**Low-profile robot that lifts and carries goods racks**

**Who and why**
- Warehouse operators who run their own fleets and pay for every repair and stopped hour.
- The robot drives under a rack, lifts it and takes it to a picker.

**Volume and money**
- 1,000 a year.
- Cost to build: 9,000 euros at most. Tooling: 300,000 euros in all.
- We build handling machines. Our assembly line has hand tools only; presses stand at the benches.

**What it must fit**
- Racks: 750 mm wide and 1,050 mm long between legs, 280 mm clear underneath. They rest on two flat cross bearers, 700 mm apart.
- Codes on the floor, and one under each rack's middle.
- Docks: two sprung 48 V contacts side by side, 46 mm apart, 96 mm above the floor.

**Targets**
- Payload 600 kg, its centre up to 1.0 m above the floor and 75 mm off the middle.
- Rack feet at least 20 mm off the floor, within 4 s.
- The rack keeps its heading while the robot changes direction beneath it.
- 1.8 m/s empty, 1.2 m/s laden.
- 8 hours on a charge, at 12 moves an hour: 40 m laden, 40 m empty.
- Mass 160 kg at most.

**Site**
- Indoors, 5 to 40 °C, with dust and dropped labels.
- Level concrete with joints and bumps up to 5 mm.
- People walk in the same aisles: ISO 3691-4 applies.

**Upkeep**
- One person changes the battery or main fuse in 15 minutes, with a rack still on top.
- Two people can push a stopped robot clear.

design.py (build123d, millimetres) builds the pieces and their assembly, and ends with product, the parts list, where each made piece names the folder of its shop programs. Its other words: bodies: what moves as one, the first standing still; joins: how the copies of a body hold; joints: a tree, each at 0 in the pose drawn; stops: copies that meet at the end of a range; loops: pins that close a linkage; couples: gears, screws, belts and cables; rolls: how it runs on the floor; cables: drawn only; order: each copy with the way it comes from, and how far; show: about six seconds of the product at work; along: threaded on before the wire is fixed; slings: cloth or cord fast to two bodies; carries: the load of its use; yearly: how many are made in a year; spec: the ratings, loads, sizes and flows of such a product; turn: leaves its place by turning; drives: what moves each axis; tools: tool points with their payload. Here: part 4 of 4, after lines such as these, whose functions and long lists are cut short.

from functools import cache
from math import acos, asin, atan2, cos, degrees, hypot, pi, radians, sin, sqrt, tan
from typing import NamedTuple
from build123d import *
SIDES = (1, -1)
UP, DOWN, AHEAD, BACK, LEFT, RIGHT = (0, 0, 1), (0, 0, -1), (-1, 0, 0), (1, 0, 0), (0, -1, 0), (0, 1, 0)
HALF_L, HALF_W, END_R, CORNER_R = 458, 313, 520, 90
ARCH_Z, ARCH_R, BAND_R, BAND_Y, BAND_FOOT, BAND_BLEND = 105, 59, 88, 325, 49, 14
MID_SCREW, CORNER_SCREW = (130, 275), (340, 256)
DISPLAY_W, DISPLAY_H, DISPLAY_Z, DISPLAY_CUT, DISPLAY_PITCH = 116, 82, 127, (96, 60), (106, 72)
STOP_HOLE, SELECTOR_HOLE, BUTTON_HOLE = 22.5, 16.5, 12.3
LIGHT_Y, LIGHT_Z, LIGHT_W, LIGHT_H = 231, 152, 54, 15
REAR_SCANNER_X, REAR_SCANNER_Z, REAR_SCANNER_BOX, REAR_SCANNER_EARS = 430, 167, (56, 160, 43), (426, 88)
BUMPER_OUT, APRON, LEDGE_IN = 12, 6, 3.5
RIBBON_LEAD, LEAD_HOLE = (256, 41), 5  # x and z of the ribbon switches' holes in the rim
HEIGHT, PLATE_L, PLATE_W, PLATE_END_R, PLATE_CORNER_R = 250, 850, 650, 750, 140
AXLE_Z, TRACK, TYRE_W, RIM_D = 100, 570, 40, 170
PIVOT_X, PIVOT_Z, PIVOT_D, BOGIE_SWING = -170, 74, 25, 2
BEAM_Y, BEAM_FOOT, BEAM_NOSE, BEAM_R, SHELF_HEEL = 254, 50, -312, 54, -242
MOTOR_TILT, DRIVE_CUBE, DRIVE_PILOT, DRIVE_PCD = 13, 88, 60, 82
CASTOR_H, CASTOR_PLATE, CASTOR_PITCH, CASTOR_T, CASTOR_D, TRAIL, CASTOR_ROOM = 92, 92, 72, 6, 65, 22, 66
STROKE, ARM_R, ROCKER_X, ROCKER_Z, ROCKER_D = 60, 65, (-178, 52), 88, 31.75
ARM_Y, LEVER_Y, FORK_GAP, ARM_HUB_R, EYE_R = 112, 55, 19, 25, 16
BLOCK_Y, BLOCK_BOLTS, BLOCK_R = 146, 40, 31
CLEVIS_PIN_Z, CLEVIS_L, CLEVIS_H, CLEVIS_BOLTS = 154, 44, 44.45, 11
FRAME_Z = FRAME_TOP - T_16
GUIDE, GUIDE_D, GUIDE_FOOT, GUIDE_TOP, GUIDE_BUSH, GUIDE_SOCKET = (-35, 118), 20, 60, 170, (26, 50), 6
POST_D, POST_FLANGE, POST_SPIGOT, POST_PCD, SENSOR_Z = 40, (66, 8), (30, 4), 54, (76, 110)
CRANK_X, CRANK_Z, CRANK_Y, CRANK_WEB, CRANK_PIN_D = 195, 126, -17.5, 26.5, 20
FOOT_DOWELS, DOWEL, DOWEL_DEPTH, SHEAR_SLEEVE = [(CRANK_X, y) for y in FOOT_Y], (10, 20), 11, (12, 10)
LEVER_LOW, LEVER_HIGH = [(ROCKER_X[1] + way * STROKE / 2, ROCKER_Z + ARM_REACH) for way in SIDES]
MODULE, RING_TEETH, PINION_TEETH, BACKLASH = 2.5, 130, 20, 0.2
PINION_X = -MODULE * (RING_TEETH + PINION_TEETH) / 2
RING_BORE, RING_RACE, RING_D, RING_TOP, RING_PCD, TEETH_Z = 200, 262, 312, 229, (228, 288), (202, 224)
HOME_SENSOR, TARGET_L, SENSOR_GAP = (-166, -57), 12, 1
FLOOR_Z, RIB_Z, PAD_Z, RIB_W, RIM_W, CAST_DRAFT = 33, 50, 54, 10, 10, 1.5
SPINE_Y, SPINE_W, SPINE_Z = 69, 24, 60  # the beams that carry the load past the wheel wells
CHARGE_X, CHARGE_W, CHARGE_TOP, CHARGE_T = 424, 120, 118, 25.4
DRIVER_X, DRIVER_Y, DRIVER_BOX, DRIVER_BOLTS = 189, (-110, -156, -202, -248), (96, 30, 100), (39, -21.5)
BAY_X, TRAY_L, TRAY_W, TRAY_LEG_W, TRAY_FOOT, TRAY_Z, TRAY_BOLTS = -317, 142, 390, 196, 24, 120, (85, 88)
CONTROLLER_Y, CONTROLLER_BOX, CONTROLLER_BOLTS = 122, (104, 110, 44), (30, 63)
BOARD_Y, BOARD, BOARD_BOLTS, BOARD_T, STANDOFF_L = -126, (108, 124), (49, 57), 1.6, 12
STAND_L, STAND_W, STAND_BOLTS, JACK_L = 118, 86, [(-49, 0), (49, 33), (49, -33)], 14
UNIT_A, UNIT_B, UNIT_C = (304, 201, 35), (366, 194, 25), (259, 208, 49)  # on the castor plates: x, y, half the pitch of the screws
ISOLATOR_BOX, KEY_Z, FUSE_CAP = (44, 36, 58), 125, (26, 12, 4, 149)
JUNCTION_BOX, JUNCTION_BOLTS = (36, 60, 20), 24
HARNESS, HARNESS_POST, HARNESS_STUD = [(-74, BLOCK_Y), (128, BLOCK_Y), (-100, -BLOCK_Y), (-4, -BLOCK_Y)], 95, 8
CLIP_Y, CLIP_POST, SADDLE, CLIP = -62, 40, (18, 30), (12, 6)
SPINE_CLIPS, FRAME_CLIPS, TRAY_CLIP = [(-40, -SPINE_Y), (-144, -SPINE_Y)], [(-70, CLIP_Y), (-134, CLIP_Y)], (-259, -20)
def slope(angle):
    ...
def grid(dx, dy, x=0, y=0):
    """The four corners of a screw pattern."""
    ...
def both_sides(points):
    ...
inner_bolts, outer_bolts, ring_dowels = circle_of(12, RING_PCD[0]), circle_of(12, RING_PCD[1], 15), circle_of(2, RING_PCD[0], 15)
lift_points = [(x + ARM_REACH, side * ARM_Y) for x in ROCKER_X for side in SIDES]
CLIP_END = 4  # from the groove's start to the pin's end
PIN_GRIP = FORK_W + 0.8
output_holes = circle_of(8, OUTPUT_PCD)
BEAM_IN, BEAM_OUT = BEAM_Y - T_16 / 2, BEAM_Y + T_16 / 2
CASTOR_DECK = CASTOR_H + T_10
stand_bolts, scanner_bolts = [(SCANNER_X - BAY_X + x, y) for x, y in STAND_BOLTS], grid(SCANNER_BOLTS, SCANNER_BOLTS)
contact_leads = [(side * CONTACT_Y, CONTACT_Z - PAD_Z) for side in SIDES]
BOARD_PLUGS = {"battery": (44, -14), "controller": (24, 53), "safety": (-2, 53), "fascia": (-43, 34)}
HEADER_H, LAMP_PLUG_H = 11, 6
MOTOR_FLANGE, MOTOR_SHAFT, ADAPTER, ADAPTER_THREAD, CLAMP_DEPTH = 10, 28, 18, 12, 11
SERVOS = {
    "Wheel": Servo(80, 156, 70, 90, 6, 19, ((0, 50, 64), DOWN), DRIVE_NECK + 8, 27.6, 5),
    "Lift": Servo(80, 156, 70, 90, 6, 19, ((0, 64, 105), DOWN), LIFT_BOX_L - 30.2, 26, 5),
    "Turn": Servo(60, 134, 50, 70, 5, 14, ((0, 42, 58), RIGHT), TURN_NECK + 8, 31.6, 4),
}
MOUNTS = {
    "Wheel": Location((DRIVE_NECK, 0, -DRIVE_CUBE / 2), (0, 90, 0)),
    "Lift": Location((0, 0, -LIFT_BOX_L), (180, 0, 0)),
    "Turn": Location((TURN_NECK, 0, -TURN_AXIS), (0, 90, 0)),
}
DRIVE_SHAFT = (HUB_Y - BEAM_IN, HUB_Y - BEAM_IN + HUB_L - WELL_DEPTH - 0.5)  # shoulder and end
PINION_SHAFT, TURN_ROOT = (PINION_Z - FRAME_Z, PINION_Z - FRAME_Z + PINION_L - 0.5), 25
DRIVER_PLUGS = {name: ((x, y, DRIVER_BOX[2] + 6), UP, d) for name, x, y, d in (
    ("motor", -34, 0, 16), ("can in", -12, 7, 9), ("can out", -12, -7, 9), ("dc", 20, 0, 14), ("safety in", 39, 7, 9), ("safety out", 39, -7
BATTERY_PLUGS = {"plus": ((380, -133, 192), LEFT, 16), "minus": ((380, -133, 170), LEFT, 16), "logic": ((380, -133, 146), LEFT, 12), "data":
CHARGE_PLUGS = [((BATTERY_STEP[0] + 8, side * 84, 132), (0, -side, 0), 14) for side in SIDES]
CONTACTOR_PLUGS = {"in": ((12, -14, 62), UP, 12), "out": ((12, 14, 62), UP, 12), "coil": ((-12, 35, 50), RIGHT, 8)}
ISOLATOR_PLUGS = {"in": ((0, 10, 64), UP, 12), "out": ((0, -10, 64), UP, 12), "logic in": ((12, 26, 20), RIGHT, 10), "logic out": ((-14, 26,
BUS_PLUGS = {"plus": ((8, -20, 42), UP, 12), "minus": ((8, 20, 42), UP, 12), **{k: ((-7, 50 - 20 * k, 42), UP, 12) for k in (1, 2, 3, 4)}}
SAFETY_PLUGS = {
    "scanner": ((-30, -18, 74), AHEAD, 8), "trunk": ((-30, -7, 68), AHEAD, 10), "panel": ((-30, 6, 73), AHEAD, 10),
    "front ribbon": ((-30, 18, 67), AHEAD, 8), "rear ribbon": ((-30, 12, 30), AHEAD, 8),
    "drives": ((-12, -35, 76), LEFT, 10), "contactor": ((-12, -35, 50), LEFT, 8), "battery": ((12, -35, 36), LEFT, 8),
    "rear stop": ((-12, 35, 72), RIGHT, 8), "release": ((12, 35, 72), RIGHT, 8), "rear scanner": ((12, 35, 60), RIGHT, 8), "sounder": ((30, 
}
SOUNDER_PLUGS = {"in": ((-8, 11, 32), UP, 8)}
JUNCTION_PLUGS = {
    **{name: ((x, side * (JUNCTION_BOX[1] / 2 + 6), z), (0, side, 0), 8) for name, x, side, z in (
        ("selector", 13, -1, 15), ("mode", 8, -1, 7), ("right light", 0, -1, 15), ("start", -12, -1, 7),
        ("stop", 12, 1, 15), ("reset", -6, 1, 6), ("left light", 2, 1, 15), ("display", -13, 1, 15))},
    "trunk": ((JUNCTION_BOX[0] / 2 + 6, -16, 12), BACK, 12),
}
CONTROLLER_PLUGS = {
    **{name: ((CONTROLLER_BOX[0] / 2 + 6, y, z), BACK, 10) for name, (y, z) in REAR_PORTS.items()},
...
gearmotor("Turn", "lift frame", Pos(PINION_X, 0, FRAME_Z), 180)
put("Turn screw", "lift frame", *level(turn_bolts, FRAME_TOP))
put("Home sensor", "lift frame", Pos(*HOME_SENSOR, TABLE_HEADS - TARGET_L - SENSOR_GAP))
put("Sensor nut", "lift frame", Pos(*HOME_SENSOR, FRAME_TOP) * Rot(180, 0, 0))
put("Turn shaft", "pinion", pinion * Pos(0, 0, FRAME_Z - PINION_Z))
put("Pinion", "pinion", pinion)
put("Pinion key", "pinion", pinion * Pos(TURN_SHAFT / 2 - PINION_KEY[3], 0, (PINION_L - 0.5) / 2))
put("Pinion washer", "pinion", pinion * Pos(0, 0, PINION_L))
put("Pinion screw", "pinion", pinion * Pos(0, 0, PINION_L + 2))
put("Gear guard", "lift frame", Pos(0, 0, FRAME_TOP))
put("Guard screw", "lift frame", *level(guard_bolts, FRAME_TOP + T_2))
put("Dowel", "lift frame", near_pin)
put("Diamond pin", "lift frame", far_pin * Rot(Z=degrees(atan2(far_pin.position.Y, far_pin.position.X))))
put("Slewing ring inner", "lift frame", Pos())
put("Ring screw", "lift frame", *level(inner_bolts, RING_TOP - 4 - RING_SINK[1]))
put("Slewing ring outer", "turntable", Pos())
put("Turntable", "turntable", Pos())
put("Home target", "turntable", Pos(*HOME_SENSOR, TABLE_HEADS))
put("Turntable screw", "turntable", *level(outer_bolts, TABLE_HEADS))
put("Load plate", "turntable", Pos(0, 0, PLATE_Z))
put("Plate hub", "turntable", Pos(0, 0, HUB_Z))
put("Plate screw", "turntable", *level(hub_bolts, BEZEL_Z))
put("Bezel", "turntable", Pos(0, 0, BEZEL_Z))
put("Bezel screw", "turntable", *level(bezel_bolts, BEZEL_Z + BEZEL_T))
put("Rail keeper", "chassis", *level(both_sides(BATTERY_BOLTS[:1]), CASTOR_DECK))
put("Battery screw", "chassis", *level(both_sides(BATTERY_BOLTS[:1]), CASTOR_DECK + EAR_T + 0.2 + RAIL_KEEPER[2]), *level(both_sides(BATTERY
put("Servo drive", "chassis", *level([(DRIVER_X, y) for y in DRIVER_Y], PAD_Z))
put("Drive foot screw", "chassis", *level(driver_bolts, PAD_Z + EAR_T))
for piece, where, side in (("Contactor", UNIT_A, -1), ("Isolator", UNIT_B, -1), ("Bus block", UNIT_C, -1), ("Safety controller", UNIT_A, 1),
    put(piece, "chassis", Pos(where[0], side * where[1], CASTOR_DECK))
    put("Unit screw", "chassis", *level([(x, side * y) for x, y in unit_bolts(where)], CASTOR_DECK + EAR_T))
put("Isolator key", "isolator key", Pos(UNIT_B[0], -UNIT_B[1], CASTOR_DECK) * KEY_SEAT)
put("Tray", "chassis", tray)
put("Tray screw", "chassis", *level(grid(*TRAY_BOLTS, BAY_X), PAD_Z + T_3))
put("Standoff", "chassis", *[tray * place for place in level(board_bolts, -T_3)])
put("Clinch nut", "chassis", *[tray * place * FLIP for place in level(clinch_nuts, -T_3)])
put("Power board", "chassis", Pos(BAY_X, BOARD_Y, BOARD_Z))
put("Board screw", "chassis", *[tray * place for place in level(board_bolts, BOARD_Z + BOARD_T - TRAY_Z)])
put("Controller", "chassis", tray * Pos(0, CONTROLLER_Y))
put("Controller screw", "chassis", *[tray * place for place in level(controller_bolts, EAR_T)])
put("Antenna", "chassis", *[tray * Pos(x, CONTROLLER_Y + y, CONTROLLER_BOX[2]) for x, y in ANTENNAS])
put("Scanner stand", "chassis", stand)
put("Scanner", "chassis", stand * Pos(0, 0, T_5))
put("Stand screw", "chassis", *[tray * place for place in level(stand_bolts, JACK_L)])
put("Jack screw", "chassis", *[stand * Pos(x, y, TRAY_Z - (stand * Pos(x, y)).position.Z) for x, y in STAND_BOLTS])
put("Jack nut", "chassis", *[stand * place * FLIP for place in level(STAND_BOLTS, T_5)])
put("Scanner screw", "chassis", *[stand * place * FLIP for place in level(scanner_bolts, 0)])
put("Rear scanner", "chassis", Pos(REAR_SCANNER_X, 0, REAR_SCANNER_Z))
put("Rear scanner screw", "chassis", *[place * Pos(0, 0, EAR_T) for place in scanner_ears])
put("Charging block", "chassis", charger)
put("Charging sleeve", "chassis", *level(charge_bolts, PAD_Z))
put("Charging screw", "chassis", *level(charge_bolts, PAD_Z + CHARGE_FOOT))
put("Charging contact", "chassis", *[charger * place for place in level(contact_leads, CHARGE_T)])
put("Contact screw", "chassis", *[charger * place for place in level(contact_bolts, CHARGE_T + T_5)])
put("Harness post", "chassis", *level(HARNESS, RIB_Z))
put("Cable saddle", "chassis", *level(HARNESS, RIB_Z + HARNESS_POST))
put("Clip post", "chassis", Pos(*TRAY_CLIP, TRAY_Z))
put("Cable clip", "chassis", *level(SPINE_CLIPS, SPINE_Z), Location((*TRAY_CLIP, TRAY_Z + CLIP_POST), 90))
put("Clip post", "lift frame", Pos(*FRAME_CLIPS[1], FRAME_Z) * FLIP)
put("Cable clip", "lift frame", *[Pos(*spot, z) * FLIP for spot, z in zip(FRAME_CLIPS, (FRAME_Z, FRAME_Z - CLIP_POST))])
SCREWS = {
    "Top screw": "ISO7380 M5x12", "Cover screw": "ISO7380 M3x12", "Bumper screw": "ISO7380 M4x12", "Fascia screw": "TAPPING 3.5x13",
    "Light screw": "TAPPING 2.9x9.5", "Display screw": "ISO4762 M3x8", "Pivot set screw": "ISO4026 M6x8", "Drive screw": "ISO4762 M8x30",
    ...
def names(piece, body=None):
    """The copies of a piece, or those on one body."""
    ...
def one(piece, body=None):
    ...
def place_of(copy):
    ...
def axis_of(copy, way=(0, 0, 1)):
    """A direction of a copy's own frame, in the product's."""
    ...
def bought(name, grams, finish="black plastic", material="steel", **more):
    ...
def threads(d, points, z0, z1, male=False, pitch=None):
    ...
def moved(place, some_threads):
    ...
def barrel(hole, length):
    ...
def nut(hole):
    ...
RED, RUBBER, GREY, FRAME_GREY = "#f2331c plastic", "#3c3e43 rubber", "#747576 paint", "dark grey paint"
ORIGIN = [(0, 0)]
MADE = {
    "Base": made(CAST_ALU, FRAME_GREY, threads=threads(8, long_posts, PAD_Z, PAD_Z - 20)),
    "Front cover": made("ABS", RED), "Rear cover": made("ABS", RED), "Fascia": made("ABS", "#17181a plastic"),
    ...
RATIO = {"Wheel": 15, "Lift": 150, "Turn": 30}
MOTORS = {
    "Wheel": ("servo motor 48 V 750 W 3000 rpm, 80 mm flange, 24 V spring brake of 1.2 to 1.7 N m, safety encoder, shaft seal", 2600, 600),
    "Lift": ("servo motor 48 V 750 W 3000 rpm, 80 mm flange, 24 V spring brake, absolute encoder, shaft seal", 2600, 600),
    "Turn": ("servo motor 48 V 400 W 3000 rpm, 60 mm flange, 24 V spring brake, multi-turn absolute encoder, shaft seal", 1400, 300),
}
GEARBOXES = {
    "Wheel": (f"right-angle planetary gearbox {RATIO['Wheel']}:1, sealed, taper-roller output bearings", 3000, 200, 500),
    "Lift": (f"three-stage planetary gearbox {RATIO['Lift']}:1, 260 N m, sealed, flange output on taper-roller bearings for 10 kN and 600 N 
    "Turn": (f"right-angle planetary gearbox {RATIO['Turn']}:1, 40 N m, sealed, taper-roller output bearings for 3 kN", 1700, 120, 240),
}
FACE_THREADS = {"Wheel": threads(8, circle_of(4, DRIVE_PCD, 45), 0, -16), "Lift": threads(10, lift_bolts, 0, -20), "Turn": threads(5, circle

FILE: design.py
END_THREADS = {"Wheel": threads(8, ORIGIN, DRIVE_SHAFT[1], DRIVE_SHAFT[1] - 17.6), "Lift": threads(8, output_holes[1:], -CRANK_Y, -CRANK_Y - 16), "Turn": threads(5, ORIGIN, PINION_SHAFT[1], PINION_SHAFT[1] - 11)}

def drive_parts(kind):
    (servo, stator, shaft), (reducer, case, hub, output), m = MOTORS[kind], GEARBOXES[kind], SERVOS[kind]
    adapter = moved(MOUNTS[kind], threads(m.screw, m.bolts, 0, -ADAPTER_THREAD))
    clamp = moved(m.clamp_seat, threads(m.clamp, ORIGIN, -m.clamp - 0.75, -4 * m.clamp))
    return {
        f"{kind} motor": bought(servo, stator, "black paint"), f"{kind} rotor": bought(servo, shaft, "steel"),
        f"{kind} gearbox": bought(reducer, case, "#9a9da1 paint", threads=FACE_THREADS[kind] + adapter),
        f"{kind} gearbox input": bought(reducer, hub, "steel", threads=clamp), f"{kind} shaft": bought(reducer, output, "steel", threads=END_THREADS[kind]),
    }


# The castors' wheels lead static charge from the chassis to the floor
RING, CASTOR = "crossed-roller slewing ring 200 x 330 x 31, sealed, 130 outer teeth of module 2.5", "twin-wheel swivel castor 65 mm, 300 kg, electrically conductive nylon wheels (EN 12527)"
STOP, PANEL, TOUCH = "emergency stop switch 22 mm, 2 NC, 24 V 2 A", "push button 12 mm 24 V 1 A", "touch display 4.3 inch 24 V 3 W"
SELECT, ISOLATOR = "selector switch 16 mm 24 V 3 A, two poles", "battery isolator switch 60 V, two poles of 150 A and 10 A, with 80 A fuse and removable key"
DISPLAY_THREADS = threads(3, grid(DISPLAY_PITCH[0] / 2, DISPLAY_PITCH[1] / 2), 0, 6) + threads(3, both_sides([(0, JUNCTION_BOLTS)]), -DISPLAY_BACK, 6 - DISPLAY_BACK)
BOUGHT = {
    **{piece: words for kind in SERVOS for piece, words in drive_parts(kind).items()},
    "Slewing ring inner": bought(RING, 4800, "steel"), "Slewing ring outer": bought(RING, 5200, "steel", threads=threads(8, outer_bolts, RING_TOP, RING_TOP - 16)),
    "Castor head": bought(CASTOR, 520, "zinc steel"), "Castor fork": bought(CASTOR, 400, "zinc steel"), "Castor wheels": bought(CASTOR, 380, "#2a2a2c plastic", "PA6"),
    "Bearing inner": {"bought": "BEARING 6005"}, "Bearing outer": {"bought": "BEARING 6005"}, "Pin clip": {"bought": "DIN6799 12"}, "Standoff": {"bought": "STANDOFF M3x12"},
    "Eye bush": bought("graphite-plugged bronze bush 16 D8 x 20 x 18", 15, "bronze", "bronze"), "Guide bush": bought("graphite-plugged bronze bush 20 E8 x 26 x 50", 85, "bronze", "bronze"),
    "Pivot bush": bought("flanged sintered bronze bush 25 E7 x 30 x 22", 42, "bronze", "bronze"),
    "Wheel key": bought("parallel key DIN 6885 A 8x7x36", 15, "steel"), "Pinion key": bought("parallel key DIN 6885 A 6x6x32", 9, "steel"),
    "Hub washer": bought("shaft end washer 8.4 x 36 x 3", 23, "zinc steel"), "Pinion washer": bought("shaft end washer 5.3 x 28 x 2", 9, "zinc steel"),
    "Dowel": {"bought": "ISO2338 10x20"}, "Clinch nut": {"bought": "CLINCH M4"}, "Shear sleeve": bought("slotted spring pin ISO 13337 12 x 10", 2.6, "steel"),
    "Diamond pin": bought("diamond locating pin 10 s6 x 20, hardened and ground, head 9.9 with lands of 1.5", 9, "steel"),
    "Ear sleeve": bought("flanged spacer 4.5 x 6 x 5", 1, "zinc steel"), "Camera spacer": bought("spacer 4.5 x 8 x 20", 2, "aluminium", "aluminium"),
    **{piece: bought(f"hexagon spacer M4 x {length}, male and female", grams, "zinc steel", threads=threads(4, ORIGIN, 0, -HARNESS_STUD, True) + threads(4, ORIGIN, length, length - HARNESS_STUD - 2))
       for piece, length, grams in (("Harness post", HARNESS_POST, 30), ("Clip post", CLIP_POST, 13))},
    "Cable clip": bought("cable clip 12 x 6 with M4 stud", 1, "white plastic", "PA6", threads=threads(4, ORIGIN, 0, -HARNESS_STUD, True)),
    "Rail keeper": bought("flanged spacer 6.6 x 9 x 3.2", 3.4, "zinc steel"), "Insert": {"bought": "INSERT M3x4"},
    "Cable saddle": bought("cable saddle 18 x 30 with M4 stud", 2, "white plastic", "PA6", threads=threads(4, ORIGIN, 0, -HARNESS_STUD, True)),
    "Grommet": bought("sleeve grommet 3 x 5 x 9", 0.2, "black rubber", "rubber"),
    "Charging sleeve": bought("knurled compression limiter 6.6 x 11 x 32", 15, "zinc steel"),
    "Buffer": bought("steel stop pad 16 x 13.2 with M6 stud and a 3 mm face of 95 Shore A polyurethane", 18, "zinc steel", threads=threads(6, ORIGIN, 0, -7, True)),
    "Battery": bought("LiFePO4 battery 48 V 24 Ah 60 A, 120 A for 10 s, with protection board (BMS), thermistors and a fused 5 A logic outlet", 11500, "#27407a paint"),
    "Servo drive": bought("servo drive 48 V 20 A, 50 A peak, CANopen with switched terminator, inrush limiter, 24 V logic inlet, brake output, "
                          "safe stop, safely limited speed and safe torque off", 420, "black paint", "aluminium"),
    "Contactor": bought("DC contactor 48 V 100 A with mirror contact, coil 24 V with suppressor", 330, material="PBT"),
    "Isolator": bought(ISOLATOR, 170, material="PBT"), "Isolator key": bought(ISOLATOR, 10, RED, "PA6"),
    "Bus block": bought("covered two-pole distribution block 60 V 125 A with keyed plugs", 160, "grey plastic", "PA6"),
    "Junction box": bought("passive junction box 24 V, eight keyed sockets and a trunk plug", 50, material="PBT"),
    "Safety controller": bought("safety controller 24 V 4 W, two channels, PL d, with a second 24 V inlet behind diodes", 260, "yellow plastic", "PC"), "Sounder": bought("warning sounder 24 V 2 W", 45, material="ABS"),
    "Controller": bought("navigation controller 24 V 15 W with inertial sensor, Wi-Fi, CAN and Ethernet", 750, "grey paint", "aluminium", threads=threads(6, ANTENNAS, CONTROLLER_BOX[2], CONTROLLER_BOX[2] - 8)),
    "Antenna": bought("Wi-Fi stub antenna", 6, material="ABS", threads=threads(6, ORIGIN, 0, -6, True)),
    "Scanner": bought("safety laser scanner 24 V 6 W, 80 x 80 x 95, PL d, 270 degrees, 5 m protective field, two OSSD outputs", 800, material="PC", threads=threads(4, scanner_bolts, 0, 9)),
    "Rear scanner": bought("solid-state safety scanner 24 V 3 W, 160 x 43 x 56, PL c, 150 degrees, 1.1 m protective field, two OSSD outputs", 170, material="PC"),
    "Camera": bought("code camera with ring light 24 V 4 W", 190, "black paint", "aluminium"),
    "Lift sensor": bought("inductive sensor M8x1 x 30, range 2 mm, 24 V", 10, "chrome", "brass", threads=threads(8, ORIGIN, 0, 3 - SENSOR_L, True, 1)),
    "Home sensor": bought("inductive sensor M8x1 x 54, range 2 mm, 24 V", 16, "chrome", "brass", threads=threads(8, ORIGIN, 0, 3 - HOME_L, True, 1)),
    "Sensor nut": bought("lock nut M8x1", 2, "chrome", "brass", threads=nut(8)), "Jack nut": bought("lock nut M8x1", 2, "chrome", "brass", threads=nut(8)),
    "Jack screw": bought("hollow levelling screw M8x1 x 14, bore 4.5", 3.6, "zinc steel", threads=threads(8, ORIGIN, 0, JACK_L, True, 1)),
    "Ribbon switch": bought("ribbon safety switch 14 x 4.4, 24 V, cut to length", 90, "black rubber", "rubber", flexible=True),
    "Display": bought(TOUCH, 210, "#4d4e50 plastic", "ABS", threads=DISPLAY_THREADS), "Screen": bought(TOUCH, 11, "#5c5e62 plastic", "glass"),
    "Stop switch": bought(STOP, 35, material="PA6", threads=barrel(STOP_HOLE, STOP_L)), "Stop mushroom": bought(STOP, 6, RED, "PA6"), "Stop nut": bought("panel nut M22x1", 2, material="PA6", threads=nut(STOP_HOLE)),
    "Selector": bought(SELECT, 16, material="PA6", threads=barrel(SELECTOR_HOLE, SWITCH_L)), "Selector nut": bought("panel nut M16x1", 1, material="PA6", threads=nut(SELECTOR_HOLE)),
    "Button": bought(PANEL + ", black", 7, material="PA6", threads=barrel(BUTTON_HOLE, SWITCH_L)), "Start button": bought(PANEL + ", white", 7, "white plastic", "PA6", threads=barrel(BUTTON_HOLE, SWITCH_L)),
    "Button nut": bought("panel nut M12x1", 1, material="PA6", threads=nut(BUTTON_HOLE)),
    "Brake socket": bought("keyed panel socket 12 mm 24 V 3 A with sealing cap", 7, material="PA6", threads=barrel(BUTTON_HOLE, SWITCH_L)),
}
BLACK_SCREWS = ("Top screw", "Cover screw", "Panel screw", "Wheel screw", "Cap screw")

bodies = {"chassis": []}
for piece, places in at.items():
    for copy, (body, _) in zip(names(piece), places):
        bodies.setdefault(body, []).append(copy)

LINKS = [f"link {k + 1}" for k in range(len(lift_points))]
BARS = {**{link: one("Link", link) for link in LINKS}, "coupler": "Coupler-1", "connecting rod": "Connecting rod-1"}
BOGIES = [f"{hand} bogie" for hand in HAND.values()]
# MAG fillet welds (MIG on the load plate), made in jigs; their beads are left out
joins = [["Plate hub-1", "Load plate-1", "weld"], ["Motor upright-1", "Motor foot-1", "weld"]]
joins += [[arm, one("Rocker shaft", body), "weld"] for body in ROCKERS for arm in names("Rocker arm", body)]
joins += [[one(piece, body), one("Bogie beam", body), "weld"] for body in BOGIES for piece in ("Bogie hub", "Bogie shelf")]
joins += [[bush, one("Bogie hub", body), "press"] for body in BOGIES for bush in names("Pivot bush", body)]
joins += [[bush, copy, "press"] for body, copy in BARS.items() for bush in names("Eye bush", body)]
joins += [[ring, one("Rocker shaft", body), "press"] for body in ROCKERS for ring in names("Bearing inner", body)]
joins += [[a, b, how] for pair, how in ((("Bearing outer", "Bearing block"), "press"), (("Guide bush", "Guide post"), "press"), (("Tyre", "Wheel rim"), "overmould")) for a, b in zip(*map(names, pair))]
joins += [[one(f"{kind} rotor", body), one(f"{kind} gearbox input", body), "clamp"] for body, (kind, _, _) in rotors.items()]
joins += [[copy, host, how] for piece, host, how in (
    ("Crank pin", "Crank-1", "press"), ("Diamond pin", "Lift frame-1", "press"),
    ("Gaiter", "Gear guard-1", "glue"), ("Shear sleeve", "Base-1", "press"), ("Grommet", "Base-1", "press"), ("Standoff", "Tray-1", "press"), ("Clinch nut", "Tray-1", "press"),
    ("Charging sleeve", "Charging block-1", "press"), ("Insert", "Rear cover-1", "press"), ("Light lens", "Fascia-1", "glue"), ("Ribbon switch", "Base-1", "glue")) for copy in names(piece)]
joins += [[pin, host, "press"] for body, host in (("chassis", "Base-1"), ("crank", "Crank-1"), ("lift frame", "Lift frame-1")) for pin in names("Dowel", body)]


def hinge(name, on, moves, x, y, z, axis=LEFT, **more):
    return {"name": name, "type": "hinge", "on": on, "moves": moves, "at": [x, y, z], "axis": list(axis), **more}


def loop(a, b, x, y, z):
    return {"between": [a, b], "at": [x, y, z], "axis": list(LEFT)}


joints = [
    # A bogie swings only where the floor is uneven
    *[hinge(f"{hand} bogie", "chassis", f"{hand} bogie", PIVOT_X, side * BEAM_Y, PIVOT_Z, range=[-BOGIE_SWING, BOGIE_SWING], holds_by="load") for side, hand in HAND.items()],
    *[hinge(f"{hand} wheel", f"{hand} bogie", f"{hand} wheel", 0, side * TRACK / 2, AXLE_Z) for side, hand in HAND.items()],
    *[hinge(name, body, name, x, y, CASTOR_H - 2 * CASTOR_T, UP) for name, (body, x, y) in castors.items()],
    *[hinge(name + " wheels", name, name + " wheels", x + TRAIL, y, CASTOR_D / 2) for name, (_, x, y) in castors.items()],
    hinge("lift crank", "chassis", "crank", CRANK_X, CRANK_Y, CRANK_Z, range=[0, CRANK_RANGE]),
    hinge("crank pin", "crank", "connecting rod", CRANK_PIN[0], -LEVER_Y, CRANK_PIN[1]),
    *[hinge(rocker, "chassis", rocker, x, 0, ROCKER_Z) for rocker, x in zip(ROCKERS, ROCKER_X)],
    hinge("coupler pin", ROCKERS[1], "coupler", LEVER_LOW[0], LEVER_Y, LEVER_LOW[1]),
    *[hinge(link, ROCKERS[k // 2], link, x, y, LOW_EYE) for k, (link, (x, y)) in enumerate(zip(LINKS, lift_points))],
    # The crank's dead centres end the stroke
    {"name": "lift", "type": "slide", "on": "chassis", "moves": "lift frame", "at": [*GUIDE, GUIDE_TOP - GUIDE_BUSH[1] / 2], "axis": list(UP), "range": [0, STROKE]},
    hinge("turn", "lift frame", "turntable", 0, 0, sum(TEETH_Z) / 2, UP),
    hinge("isolator key", "chassis", "isolator key", UNIT_B[0] + ISOLATOR_BOX[0] / 2, -UNIT_B[1], KEY_Z, BACK, range=[0, 90], holds_by=["Isolator-1", "Isolator key-1"]),
    hinge("pinion", "lift frame", "pinion", PINION_X, 0, FRAME_Z, UP),
    *[hinge(body, on, body, *(round(v, 3) for v in flange.position), axis_of(one(f"{kind} rotor", body))) for body, (kind, on, flange) in rotors.items()],
]
# Rotor: the joint of its gearbox's output, the body on it, and the axis that it drives with its rated and peak torque and its speed.
# 750 W gives 2.39 N m and 400 W 1.27 N m at 3000 rpm; the lift's gearbox limits its torque
DRIVES = {
    **{f"{hand} wheel rotor": (f"{hand} wheel", f"{hand} wheel", f"{hand} wheel", 33, 84, 1200) for hand in HAND.values()},
    "lift rotor": ("lift crank", "crank", "lift crank", 260, 416, 120),
    "turn rotor": ("pinion", "pinion", "turn", 200, 400, 90),
}
couples = [{"follows": "pinion", "drive": "turn", "ratio": -RING_TEETH / PINION_TEETH, "between": ["Pinion-1", "Slewing ring outer-1"]}]
drives = []
for body, (output, carrier, axis, rated, peak, speed) in DRIVES.items():
    kind, on, _ = rotors[body]
    couples.append({"follows": body, "drive": output, "ratio": RATIO[kind], "between": [one(f"{kind} gearbox input", body), one(f"{kind} shaft", carrier)], "unit": True})
    drives.append({"joint": axis, "by": [one(f"{kind} motor", on), one(f"{kind} rotor", body)], "rated": rated, "peak": peak, "speed": speed, "brake": True})
loops = [
    loop("connecting rod", ROCKERS[1], LEVER_LOW[0], -LEVER_Y, LEVER_LOW[1]),
    loop("coupler", ROCKERS[0], LEVER_FRONT[0], LEVER_Y, LEVER_FRONT[1]),
    *[loop(link, "lift frame", x, y, CLEVIS_PIN_Z) for link, (x, y) in zip(LINKS, lift_points)],
]


def step(what, way=UP, travel=200, **more):
    return {"put": [what] if isinstance(what, str) else list(what), "from": list(way), "travel": travel, **more}


def axially(what, sense=1, travel=60):
    """Steps that bring copies in along their own z; those that come the same way share a step."""
    ways = {}
    for copy in [what] if isinstance(what, str) else what:
        ways.setdefault(tuple(axis_of(copy, (0, 0, sense))), []).append(copy)
    return [step(some, way, travel) for way, some in ways.items()]


def group(name, first, steps, way=UP, travel=250, **more):
    """Built on the bench, then brought in."""
    return [{"group": name, "steps": [{"put": [first] if isinstance(first, str) else first}, *steps]}, step("@" + name, way, travel, **more)]


def bushed(body, **more):
    return group(body, BARS[body], axially(names("Eye bush", body)), **more)


def pinning(pins):
    """Each pin slides in by hand; its keeper follows, and its clip is pushed on from the side."""
    return [s for pin in pins for keeper, clip in [(pin.replace("Pin", "Keeper screw"), pin.replace("Pin", "Pin clip"))]
            for s in (*axially(pin, -1, PIN_GRIP + CLIP_END + 1), *axially(keeper, travel=12), step(clip, axis_of(clip, (-1, 0, 0)), 22))]


def sideways(copy):
    return RIGHT if place_of(copy).position.Y > 0 else LEFT


def rocker_steps(k):
    body = ROCKERS[k]
    steps = [step(arm, sideways(arm), 170) for arm in names("Rocker arm", body)]
    for link in LINKS[2 * k:2 * k + 2]:
        steps += bushed(link, travel=60)
    steps += pinning(names("Pin", body)[:2])
    for n in (2 * k + 1, 2 * k + 2):
        steps += [step([f"Bearing inner-{n}", f"Bearing outer-{n}"], sideways(f"Bearing inner-{n}"), 30), step(f"Bearing block-{n}", sideways(f"Bearing block-{n}"), 30)]
    return group(body, one("Rocker shaft", body), steps)


def castor_steps(name, screws, way=DOWN):
    return [step([names("Castor head")[list(castors).index(name)], one("Castor fork", name), one("Castor wheels", name + " wheels")], way, 30), *axially(screws)]


def gearmotor_group(body, *more):
    """The motor is bolted to its gearbox on the bench."""
    kind, on, _ = rotors[body]
    servo = one(f"{kind} motor", on)
    return {"group": body, "steps": [
        {"put": [one(f"{kind} gearbox", on), one(f"{kind} gearbox input", body), one(f"{kind} shaft", DRIVES[body][1])]},
        step([servo, one(f"{kind} rotor", body)], axis_of(servo), 2 * MOTOR_SHAFT), *axially(names(f"M{SERVOS[kind].screw} motor screw", on)),
        *axially(names(f"M{SERVOS[kind].clamp} clamping screw", body)), *more]}


def bogie_steps(side):
    hand = HAND[side]
    bogie, wheel, out, inside = f"{hand} bogie", f"{hand} wheel", (0, side, 0), (0, -side, 0)
    steps = [step(one("Bogie hub", bogie), out, 50), step(one("Bogie shelf", bogie), inside, 20), *axially(names("Pivot bush", bogie)),
             gearmotor_group(f"{wheel} rotor"), step(f"@{wheel} rotor", inside, 70), *axially(names("Drive screw", bogie)),
             step(one("Wheel key", wheel), UP, 10), step(one("Wheel hub", wheel), out, 50), step(one("Hub washer", wheel), out, 30), *axially(names("Hub screw", wheel)),
             *group(wheel, one("Wheel rim", wheel), [step(one("Tyre", wheel), out, TYRE_W + 1)], out, 60), *axially(names("Wheel screw", wheel)),
             step(one("Hub cap", wheel), out, 20), *axially(names("Cap screw", wheel)), *castor_steps(f"front {hand} castor", names("Castor screw", bogie))]
    return group(bogie, one("Bogie beam", bogie), steps)


def fascia_steps():
    steps = [step(names("Light lens"), BACK, 70), step(names("Light board"), BACK, 50), *axially(names("Light screw")),
             step(["Display-1", "Screen-1"], AHEAD, 60), *axially(names("Display screw")), *axially("Junction box-1"), *axially(names("Junction screw")),
             step(["Stop switch-1", "Stop mushroom-1"], axis_of("Stop switch-1"), 50),
             *axially(["Selector-1", "Start button-1", *names("Button")]), *axially(["Stop nut-1", "Selector nut-1", *names("Button nut")[:3]], -1, 40)]
    return group("fascia", "Fascia-1", steps, AHEAD, 120)


# The outer pivot blocks are screwed down once their pins have lined them up
OUTER_PIVOT_SCREWS = [copy for copy in names("Pivot screw") if abs(place_of(copy).position.Y) > BEAM_Y]
order = [
    {"put": ["Base-1"]},
    *axially(names("Grommet"), travel=20), step(names("Dowel", "chassis") + names("Shear sleeve"), UP, 30),
    step("Ribbon switch-1", AHEAD, 360), step("Ribbon switch-2", BACK, 360), step(["Front bumper-1", "Rear bumper-1"], UP, 80), step(names("Ear sleeve"), UP, 20), *axially(names("Bumper screw")),
    step(names("Buffer")), step(names("Camera spacer")), step(one("Camera", "chassis")), *axially(names("Long camera screw")),
    *group("right guide", "Guide post-1", [step("Guide bush-1", UP, 60), *axially(names("Lift sensor"), -1), *axially(names("Sensor nut", "chassis"), -1, 20)]),
    *group("left guide", "Guide post-2", [step("Guide bush-2", UP, 60)]), *axially(names("Guide screw")),
    step(names("Pivot block")), *axially([copy for copy in names("Pivot screw") if copy not in OUTER_PIVOT_SCREWS]),
    *rocker_steps(0), *rocker_steps(1), *axially(names("Block screw")),
    *bushed("coupler"), *pinning([names("Pin", body)[2] for body in ROCKERS]),
    *group("motor bracket", "Motor foot-1", [step("Motor upright-1")]), *axially(names("Foot screw")),
    gearmotor_group("lift rotor"), {"put": ["@lift rotor"], "path": [[0, 30, 0], [0, 0, 150]]}, *axially(names("Lift screw"), travel=32),
    *group("crank", "Crank-1", [*axially(names("Dowel", "crank"), -1), *axially("Crank pin-1")], LEFT, DOWEL[1]), *axially(names("Crank screw"), travel=40),
    *bushed("connecting rod", way=LEFT, travel=26, turn={"at": [CRANK_PIN[0], -LEVER_Y, CRANK_PIN[1]], "axis": list(RIGHT), "angle": 30}),
    *pinning(names("Pin", ROCKERS[1])[3:]), step(one("Pin clip", "crank"), UP, 22),
    step(names("Harness post")), step(names("Cable saddle") + names("Cable clip")[:2], UP, 10),
    *group("lift frame", "Lift frame-1", [
        step(names("Dowel", "lift frame") + names("Diamond pin"), UP, 20), step(names("Guide rod"), DOWN, 30), *axially(names("Rod screw")), step(names("Clevis"), DOWN, 30), *axially(names("Clevis screw")),
        gearmotor_group("turn rotor", step("Pinion key-1", axis_of("Pinion key-1", (1, 0, 0)), 10)), step("@turn rotor", DOWN, 60), *axially(names("Turn screw")),
        step("Pinion-1", UP, 40), step("Pinion washer-1", UP, 20), *axially("Pinion screw-1"),
        step(one("Camera", "lift frame"), UP, 50), *axially(names("Camera screw")), *axially("Home sensor-1", -1), *axially(names("Sensor nut", "lift frame"), -1, 40),
        step(names("Clip post", "lift frame"), DOWN, 10), step(names("Cable clip", "lift frame"), DOWN, 10)]),
    *pinning(names("Pin", "lift frame")),
    *bogie_steps(1), *bogie_steps(-1), *axially(names("Pivot pin"), travel=90), *axially(OUTER_PIVOT_SCREWS + names("Pivot set screw")),
    *[s for k, hand in enumerate(HAND.values()) for s in group(f"rear {hand} castor", f"Castor plate-{k + 1}", castor_steps(f"rear {hand} castor", names("Castor screw", "chassis")[4 * k:4 * k + 4]))],
    *axially(names("Castor plate screw")), step(names("Long post") + names("Short post")),
    step(names("Servo drive")), *axially(names("Drive foot screw")),
    step(names("Rail keeper")), *axially(names("Battery screw")[:2]), step("Battery-1", BACK, 230), *axially(names("Battery screw")[2:]),
    step(["Contactor-1", "Isolator-1", "Bus block-1", "Safety controller-1", "Sounder-1"]), *axially(names("Unit screw")),
    *group("charging block", "Charging block-1", [step(names("Charging sleeve"), DOWN, 40), *axially(names("Charging contact")), *axially(names("Contact screw"))]), *axially(names("Charging screw")),
    *group("tray", "Tray-1", [
        step(names("Standoff") + names("Clinch nut"), DOWN, 20), step("Power board-1"), *axially(names("Board screw")), step("Controller-1"), *axially(names("Controller screw")), step(names("Antenna")),
        *group("scanner", "Scanner stand-1", [step("Scanner-1"), *axially(names("Scanner screw") + names("Jack screw")), *axially(names("Jack nut"), -1)]), *axially(names("Stand screw")),
        step(names("Clip post", "chassis"), UP, 10), step("Cable clip-3", UP, 10)]),
    *axially(names("Tray screw")),
    *group("front cover", "Front cover-1", [*fascia_steps(), *axially(names("Fascia screw"))]),
    *group("rear cover", "Rear cover-1", axially(names("Insert"), travel=10)), *axially(names("Top screw")), *axially(names("Cover screw")),
    *group("rear panel", "Rear panel-1", [
        step("Rear scanner-1", AHEAD, 60), *axially(names("Rear scanner screw")),
        step(["Stop switch-2", "Stop mushroom-2"], BACK, 60), *axially(["Selector-2", "Brake socket-1"]), *axially(["Stop nut-2", "Selector nut-2", "Button nut-4"], -1, 40)], BACK, 120),
    *axially(names("Panel screw")), *axially("Isolator key-1"),
    *group("gaiter", "Gear guard-1", [step("Gaiter-1", UP, 30)]), *axially(names("Guard screw")), step(names("Gaiter clamp"), UP, 20), *axially(names("Clamp screw")),
    step(["Slewing ring inner-1", "Slewing ring outer-1"]), *axially(names("Ring screw")), step("Turntable-1"), *axially(names("Turntable screw") + names("Home target")),
    *group("load plate", "Load plate-1", [step("Plate hub-1", DOWN, 20)]), *axially(names("Plate screw")), step("Bezel-1"), *axially(names("Bezel screw")),
]

# ---------------------------------------------------------------- wiring


def cable(d, finish, *corners):
    """Straight runs with bends of up to four diameters. A corner is a point on the chassis, or (body, point)."""
    bodies = [c[0] if isinstance(c[0], str) else "chassis" for c in corners]
    points = [Vector(c[1] if isinstance(c[0], str) else c) for c in corners]
    legs = [b - a for a, b in zip(points, points[1:])]
    share = [leg.length / (1 if k in (0, len(legs) - 1) else 2) - 0.2 for k, leg in enumerate(legs)]
    through = [(bodies[0], points[0], legs[0])]
    for k, (come, go) in enumerate(zip(legs, legs[1:])):
        back = min(max(4 * d * slope(come.get_angle(go) / 2), d), share[k], share[k + 1])
        through += [(bodies[k + 1], points[k + 1] - come.normalized() * back, come), (bodies[k + 1], points[k + 1] + go.normalized() * back, go)]
    through.append((bodies[-1], points[-1], legs[-1]))
    through = [p for p, before in zip(through, [None, *through]) if not before or (p[1] - before[1]).length > 1 or p is through[0]]
    return {"d": d, "finish": finish + " rubber", "through": [[body, [round(v, 1) for v in point], [round(v, 3) for v in way.normalized()]] for body, point, way in through]}


def spot(copy, *local):
    """A point of a copy's own frame, in the product's."""
    return tuple((place_of(copy) * Pos(*local)).position)


def lead(copy, local, way, length):
    """A plug's end, and the corner that lies straight out from it."""
    return spot(copy, *local), spot(copy, *(Vector(local) + Vector(way) * length))


def tail(copy, length, out):
    return lead(copy, (0, 0, -length), DOWN, out)

def socket_of(copy, plugs, name, out):
    return lead(copy, *plugs[name][:2], out)


def port(name, out):
    return socket_of("Controller-1", CONTROLLER_PLUGS, name, out)


def safety(name, out):
    return socket_of("Safety controller-1", SAFETY_PLUGS, name, out)


def driver(k, name, out):
    return socket_of(f"Servo drive-{k}", DRIVER_PLUGS, name, out)


def header(name, out):
    return lead("Power board-1", (*BOARD_PLUGS[name], BOARD_T + HEADER_H), UP, out)


def junction_plug(name, out):
    return socket_of("Junction box-1", JUNCTION_PLUGS, name, out)


def bus(name, out):
    return socket_of("Bus block-1", BUS_PLUGS, name, out)


def scanner_plug(name, out):
    return socket_of("Scanner-1", SCANNER_PLUGS, name, out)


def battery_plug(name, out):
    return socket_of("Battery-1", BATTERY_PLUGS, name, out)


def lamp(k, out):
    return lead(f"Light board-{k}", (0, 0, -LAMP_PLUG_H), DOWN, out)


def carried(body, *points):
    return [(body, point) for point in points]


def drive_lead(side):
    """Rearward over the gearbox, and up off the bogie."""
    hand, y = HAND[side], side * (BEAM_IN - DRIVE_CUBE / 2)
    start = lead(one("Wheel motor", f"{hand} bogie"), *SERVOS["Wheel"].plug, 50)
    return [*carried(f"{hand} bogie", *start, (10, y, start[1][2])), (90, y, HIGH_WAY)]


def ribbon_lead(way, z):
    """In through the rim, and up."""
    x = way * RIBBON_LEAD[0]
    return [(x, HALF_W, RIBBON_LEAD[1]), (x, CORNER_SCREW[1] + 35, RIBBON_LEAD[1]), (x, CORNER_SCREW[1] + 35, z)]


def lane(y, z, x0=-180, x1=150):
    """Through the saddles on the right side."""
    return (x0, LANE_Y + y, z), (x1, LANE_Y + y, z)


def service_loop(run, plug, z, reach):
    """From the rear panel, in a bight over the safety controller that lets the panel be set down beside the robot."""
    (x, y, _), (end, near) = run[-1], safety(plug, reach)
    return *run, (x, y, z), (LOOP_X, y, z), (LOOP_X, near[1], z), (*near[:2], z - 14), near, end


def isolator_plug(name, out):
    return socket_of("Isolator-1", ISOLATOR_PLUGS, name, out)


def lifted_lead(d, finish, run, x, plug):
    """From the lift frame to the tray's clip. That stands at half the stroke, so the free span is as long with the lift up as down."""
    upper = cable(d, finish, *carried(FRAME, *run, (FLEX_X, *run[-1][1:])))
    lower = cable(d, finish, *[(x, y, TRAY_Z + CLIP_POST + CLIP_Z) for y in (TRAY_CLIP[1] - 10, 16)], *plug[::-1])
    return {**upper, "through": upper["through"] + lower["through"]}


# The ways between lift and drive motors, over the lift's motor and in front of the battery
LANE_Y, LANE_Z, HIGH_WAY, CROSS_WAY, LOOP_X = BLOCK_Y, (169.2, 174.8), 190, (243, 250), 258
CLIP_Z = 3 + CLIP[1] / 2  # a lead over its clip's seat
FLEX_X, FLEX_Z = -182, FRAME_Z - CLIP_POST - CLIP_Z  # where the lifted leads start to flex
MOTOR_X = DRIVER_X + DRIVER_PLUGS["motor"][0][0]
FRAME = "lift frame"

# 48 V rail: LiFePO4 battery (60 A, 120 A for 10 s), isolator with 80 A fuse, contactor, bus block, four servo drives; both wheels at
#   their peak take 90 A. Charging ends at 95%, so the battery takes what braking returns. The charging contacts go to its
#   protection board, which keeps them dead until a charger is docked.
# The battery's 5 A logic outlet feeds the power board's two converters through the isolator's second pole: with the key out, all
#   behind the isolator is dead and the brakes stay shut. The fascia's selector only enables the converters (10 V, 1 mA).
# 24 V logic rail, 1.9 A: lights, display, navigation controller with cameras and sensors, safety controller with both scanners,
#   contactor and sounder. The start and mode buttons switch it to two inputs of the navigation controller (trunk, J3, J2).
# 24 V drive rail, 1.9 A: through the safety controller to the logic, encoders and brakes of all four drives. It stays on in a stop.
# Servo drives 1 to 4 run the right wheel, the turntable, the left wheel and the lift: one hybrid cable each for phases
#   (20 A, 50 A peak; turntable 11 A), brake and encoder. CAN runs through them from the controller and is terminated in the last;
#   a second chain from the safety controller carries the drive rail and two channels each of safe stop, limited speed and torque off.
#   It also has a release line, on which the wheels' drives open their brakes without the navigation controller.
# Both scanners, both stop buttons, both ribbon switches and the reset button go to the safety controller. It has the drives brake
#   by motor, then takes their torque off, closes the brakes and drops the contactor, whose mirror contact it reads back.
# Speeds and ramps are set for a tyre friction of 0.3; a stop starts after 0.16 s. The wheels carry 34% of the weight empty, 31% laden.
#   Lift down: 2 m/s, braked at 0.9 m/s2, stops in 2.5 m. Lift up: 1.5 m/s, braked at 0.7 m/s2, stops in 1.9 m. The front field reaches 5 m.
#   Backward: 0.3 m/s, braked at 0.5 m/s2, stops in 0.14 m; the rear field reaches 1.1 m. Turning on the spot: 0.3 m/s at the corners,
#   and only where the map has 0.5 m clear round the swing circle (ISO 3691-4). The ribbon switches back the scanners up.
#   Each wheel motor brakes with 1.7 N m at most, which keeps the rear castors down under a high load.
# The rear selector opens the wheels' brakes with the torque off, so that a stopped robot can be pushed; the drives stop at 10% of
#   charge, which leaves the rest for this. With a dead battery, a portable 24 V supply in the socket below the selector feeds the
#   drive rail and the safety controller through the selector's second pole; diodes keep it off the power board.
# The charging leads are soldered to their contacts
cables = [
    cable(8, "red", *battery_plug("plus", 22), *isolator_plug("in", 26.5)[::-1]),
    cable(8, "red", *isolator_plug("out", 28), *socket_of("Contactor-1", CONTACTOR_PLUGS, "in", 30)[::-1]),
    cable(8, "red", *socket_of("Contactor-1", CONTACTOR_PLUGS, "out", 26), *bus("plus", 46)[::-1]),
    cable(8, "black", *battery_plug("minus", 22), (310, -155, 176), *bus("minus", 34)[::-1]),
    *[cable(7, "black", *bus(k, 42), *driver(k, "dc", 25.5)[::-1]) for k in (1, 2, 3, 4)],
    *[cable(7, colour, (CHARGE_X + CHARGE_T, y, PAD_Z + z), (end[0], y, PAD_Z + z), (end[0], y, end[2]), end)
      for colour, (y, z), (end, _, _) in zip(("red", "black"), contact_leads, CHARGE_PLUGS)],
    # Motors
    cable(10, "orange", *drive_lead(1), (MOTOR_X, 202, HIGH_WAY), *driver(1, "motor", 30)[::-1]),
    cable(9, "orange", *carried(FRAME, *lead("Turn motor-1", *SERVOS["Turn"].plug, 10)), (-75.5, -LANE_Y, 166),
          (30, -LANE_Y, 166), (90, DRIVER_Y[1], HIGH_WAY), *driver(2, "motor", 30)[::-1]),
    cable(10, "orange", *drive_lead(-1), *driver(3, "motor", 30)[::-1]),
    cable(10, "orange", *lead("Lift motor-1", *SERVOS["Lift"].plug, 370), *driver(4, "motor", 30)[::-1]),
    cable(5, "violet", *port("can", 40), *lane(-5, LANE_Z[0], x1=177), (177, 100, 188), *driver(1, "can in", 28)[::-1]),
    *[cable(4, "violet", *driver(k, "can out", 13), *driver(k + 1, "can in", 13)[::-1]) for k in (1, 2, 3)],
    # 24 V
    cable(5, "black", *battery_plug("logic", 14), *isolator_plug("logic in", 14)[::-1]),
    cable(5, "black", *isolator_plug("logic out", 24), (CROSS_WAY[0] + 4, -144, 122), (CROSS_WAY[0] + 4, -86, 122), (CROSS_WAY[0] + 4, -86, 177), (144, -86, 177),
          (144, 4 - LANE_Y, 172), (110, 4 - LANE_Y, 154), (-130, 4 - LANE_Y, 154), (-200, 4 - LANE_Y, 163), *header("battery", 22)[::-1]),
    cable(5, "black", *header("controller", 16), (-280, -48, 157), (-280, 46, 152), *port("power", 14)[::-1]),
    cable(6, "grey", *port("trunk", 40), *lane(0.8, LANE_Z[0]), *safety("trunk", 44)[::-1]),
    # The fascia's one lead lies in a loop over the power board, long enough to be plugged in with the cover off
    cable(7, "black", *junction_plug("trunk", 20), (-404, -40, 174), (-385, -182, 180), (-275, -182, 180), (-275, -92, 180), *header("fascia", 38)[::-1]),
    *[cable(3, "black", *tail(switch, SWITCH_L, out), *junction_plug(name, 12)[::-1])
      for switch, name, out in (("Selector-1", "selector", 17), ("Button-1", "mode", 9), ("Start button-1", "start", 9), ("Button-2", "reset", 11))],
    cable(4, "black", *lead("Display-1", *DISPLAY_PLUG, 18), *junction_plug("display", 30)[::-1]),
    *[cable(3, "black", *lamp(k, 12), (-360, side * 198, LIGHT_Z), (-395, side * 180, 135), *junction_plug(f"{HAND[side]} light", 95)[::-1]) for k, side in enumerate(SIDES, 1)],
    # Stop circuit
    cable(4, "yellow", *tail("Stop switch-1", STOP_L, 12), *junction_plug("stop", 25)[::-1]),
    cable(6, "yellow", *header("safety", 28), (-276, -60, LANE_Z[1]), *lane(5.9, LANE_Z[1], -276), *safety("panel", 56)[::-1]),
    cable(4, "yellow", *scanner_plug("safety", 42), (-240, 30, LANE_Z[1]), *lane(-2.5, LANE_Z[1], -240), *safety("scanner", 30)[::-1]),
    cable(4, "yellow", *service_loop(tail("Stop switch-2", STOP_L, 18), "rear stop", 188, 30)),
    cable(3, "yellow", *service_loop(tail("Selector-2", SWITCH_L, 34), "release", 193, 40)),
    cable(3, "yellow", *tail("Brake socket-1", SWITCH_L, 12), *lead("Selector-2", (0, -5, -SWITCH_L), DOWN, 12)[::-1]),
    cable(4, "yellow", *service_loop([*lead("Rear scanner-1", *REAR_SCANNER_PLUG[:2], 40), *[(x, y, REAR_SCANNER_Z + REAR_SCANNER_PLUG[0][2]) for x, y in ((394, 134), (360, 140))]], "rear scanner", 198, 50)),
    cable(3, "yellow", *ribbon_lead(-1, LANE_Z[0]), *lane(7, LANE_Z[0], -RIBBON_LEAD[0]), *safety("front ribbon", 70)[::-1]),
    cable(3, "yellow", *ribbon_lead(1, CASTOR_DECK + SAFETY_PLUGS["rear ribbon"][0][2]), *safety("rear ribbon", 18)[::-1]),
    cable(4, "yellow", *safety("contactor", 30), *[(CROSS_WAY[1], side * 136, HIGH_WAY) for side in SIDES], *socket_of("Contactor-1", CONTACTOR_PLUGS, "coil", 30)[::-1]),
    cable(5, "yellow", *safety("drives", 18), (CROSS_WAY[0], 148, HIGH_WAY), (CROSS_WAY[0], -40, HIGH_WAY), *driver(1, "safety in", 34)[::-1]),
    *[cable(5, "yellow", *driver(k, "safety out", 16), *driver(k + 1, "safety in", 16)[::-1]) for k in (1, 2, 3)],
    cable(4, "violet", *battery_plug("data", 17), *safety("battery", 16)[::-1]),
    cable(3, "black", *safety("sounder", 24), spot("Sounder-1", *SOUNDER_PLUGS["in"][0])),
    # Sensors
    cable(5, "green", *scanner_plug("data", 39), *port("scanner", 16)[::-1]),
    # The floor camera's lead is clipped to the left spine, and runs under the front rocker and along the tray's foot
    cable(5, "green", *lead("Camera-2", CAMERA_PLUG, RIGHT, SPINE_Y - CAMERA_PLUG[1]), *[(x, -SPINE_Y, SPINE_Z + CLIP_Z) for x in (0, SPINE_CLIPS[1][0] - 14)],
          (ROCKER_X[0] + 8, -44, SPINE_Z + 4), (ROCKER_X[0] - 16, -44, PAD_Z + 6), (-240, -44, PAD_Z + 6), (-240, 80, PAD_Z + 6), *port("camera down", 19)[::-1]),
    lifted_lead(5, "green", [*lead("Camera-1", CAMERA_PLUG, RIGHT, 2 - CLIP_Y - CAMERA_PLUG[1]), (FRAME_CLIPS[0][0] - 18, CLIP_Y - 2, FRAME_Z - CLIP_Z),
                             (FRAME_CLIPS[1][0] + 18, CLIP_Y - 2, FLEX_Z)], TRAY_CLIP[0] - 2.5, port("camera up", 16)),
    lifted_lead(3, "black", [spot("Home sensor-1", 0, 0, -HOME_L), (*HOME_SENSOR, FLEX_Z)], TRAY_CLIP[0] + 3, port("home", 14)),
    cable(3, "black", *tail("Lift sensor-1", SENSOR_L, 11), (-87, LANE_Y, SENSOR_Z[0]), *port("lift low", 172)[::-1]),
    cable(3, "black", *tail("Lift sensor-2", SENSOR_L, 11), (-87, LANE_Y - 6, SENSOR_Z[1]), *port("lift high", 172)[::-1]),
]

PAYLOAD = 600
product = {
    "name": "Low-profile lifting warehouse robot, 600 kg",
    "yearly": 1000,
    "pieces": {
        **{piece: {"folder": piece.lower().replace(" ", "_"), **words} for piece, words in MADE.items()},
        **BOUGHT,
        **{piece: {"bought": name, "finish": "blackened steel" if piece in BLACK_SCREWS else "zinc steel"} for piece, name in SCREWS.items()},
    },
    "bodies": bodies,
    "joins": joins,
    "joints": joints,
    "loops": loops,
    "couples": couples,
    "slings": [["Gaiter-1", "chassis", "lift frame"]],
    "stops": [{"joint": body, "at": way * BOGIE_SWING, "between": [one("Bogie beam", body), names("Buffer")[2 * k + (way > 0)]]} for k, body in enumerate(BOGIES) for way in SIDES],
    "rolls": {"along": list(AHEAD), "wheels": [[f"{hand} wheel", one("Tyre", f"{hand} wheel")] for hand in HAND.values()] + [[name + " wheels", one("Castor wheels", name + " wheels")] for name in castors]},
    "drives": drives,
    "tools": [{"on": "Load plate-1", "at": [0, 0, HEIGHT], "payload_kg": PAYLOAD}],
    "carries": [{"on": ["Load plate-1"], "newtons": round(PAYLOAD * 9.81)}],
    "cables": cables,
    "order": order,
    "show": [
        {"move": {"roll": 400}, "seconds": 1.2},
        {"move": {"lift crank": CRANK_RANGE}, "seconds": 1.6},
        {"move": {"turn": 180}, "seconds": 2},
        {"move": {"roll": 0}, "seconds": 1.2},
        {"move": {"lift crank": 0}, "seconds": 1.6},
    ],
    "spec": {
        "size": [2 * (HALF_L + BUMPER_OUT), 2 * BAND_Y, HEIGHT], "volts": 48, "run_hours": 8,
        "grams": 135000,
        "work": [{"drive": "lift crank", "by": "motor", "out": "lift", "travel": STROKE, "newtons": round(PAYLOAD * 9.81), "rated": 1000 * DRIVES["lift rotor"][3]}],
    },
}
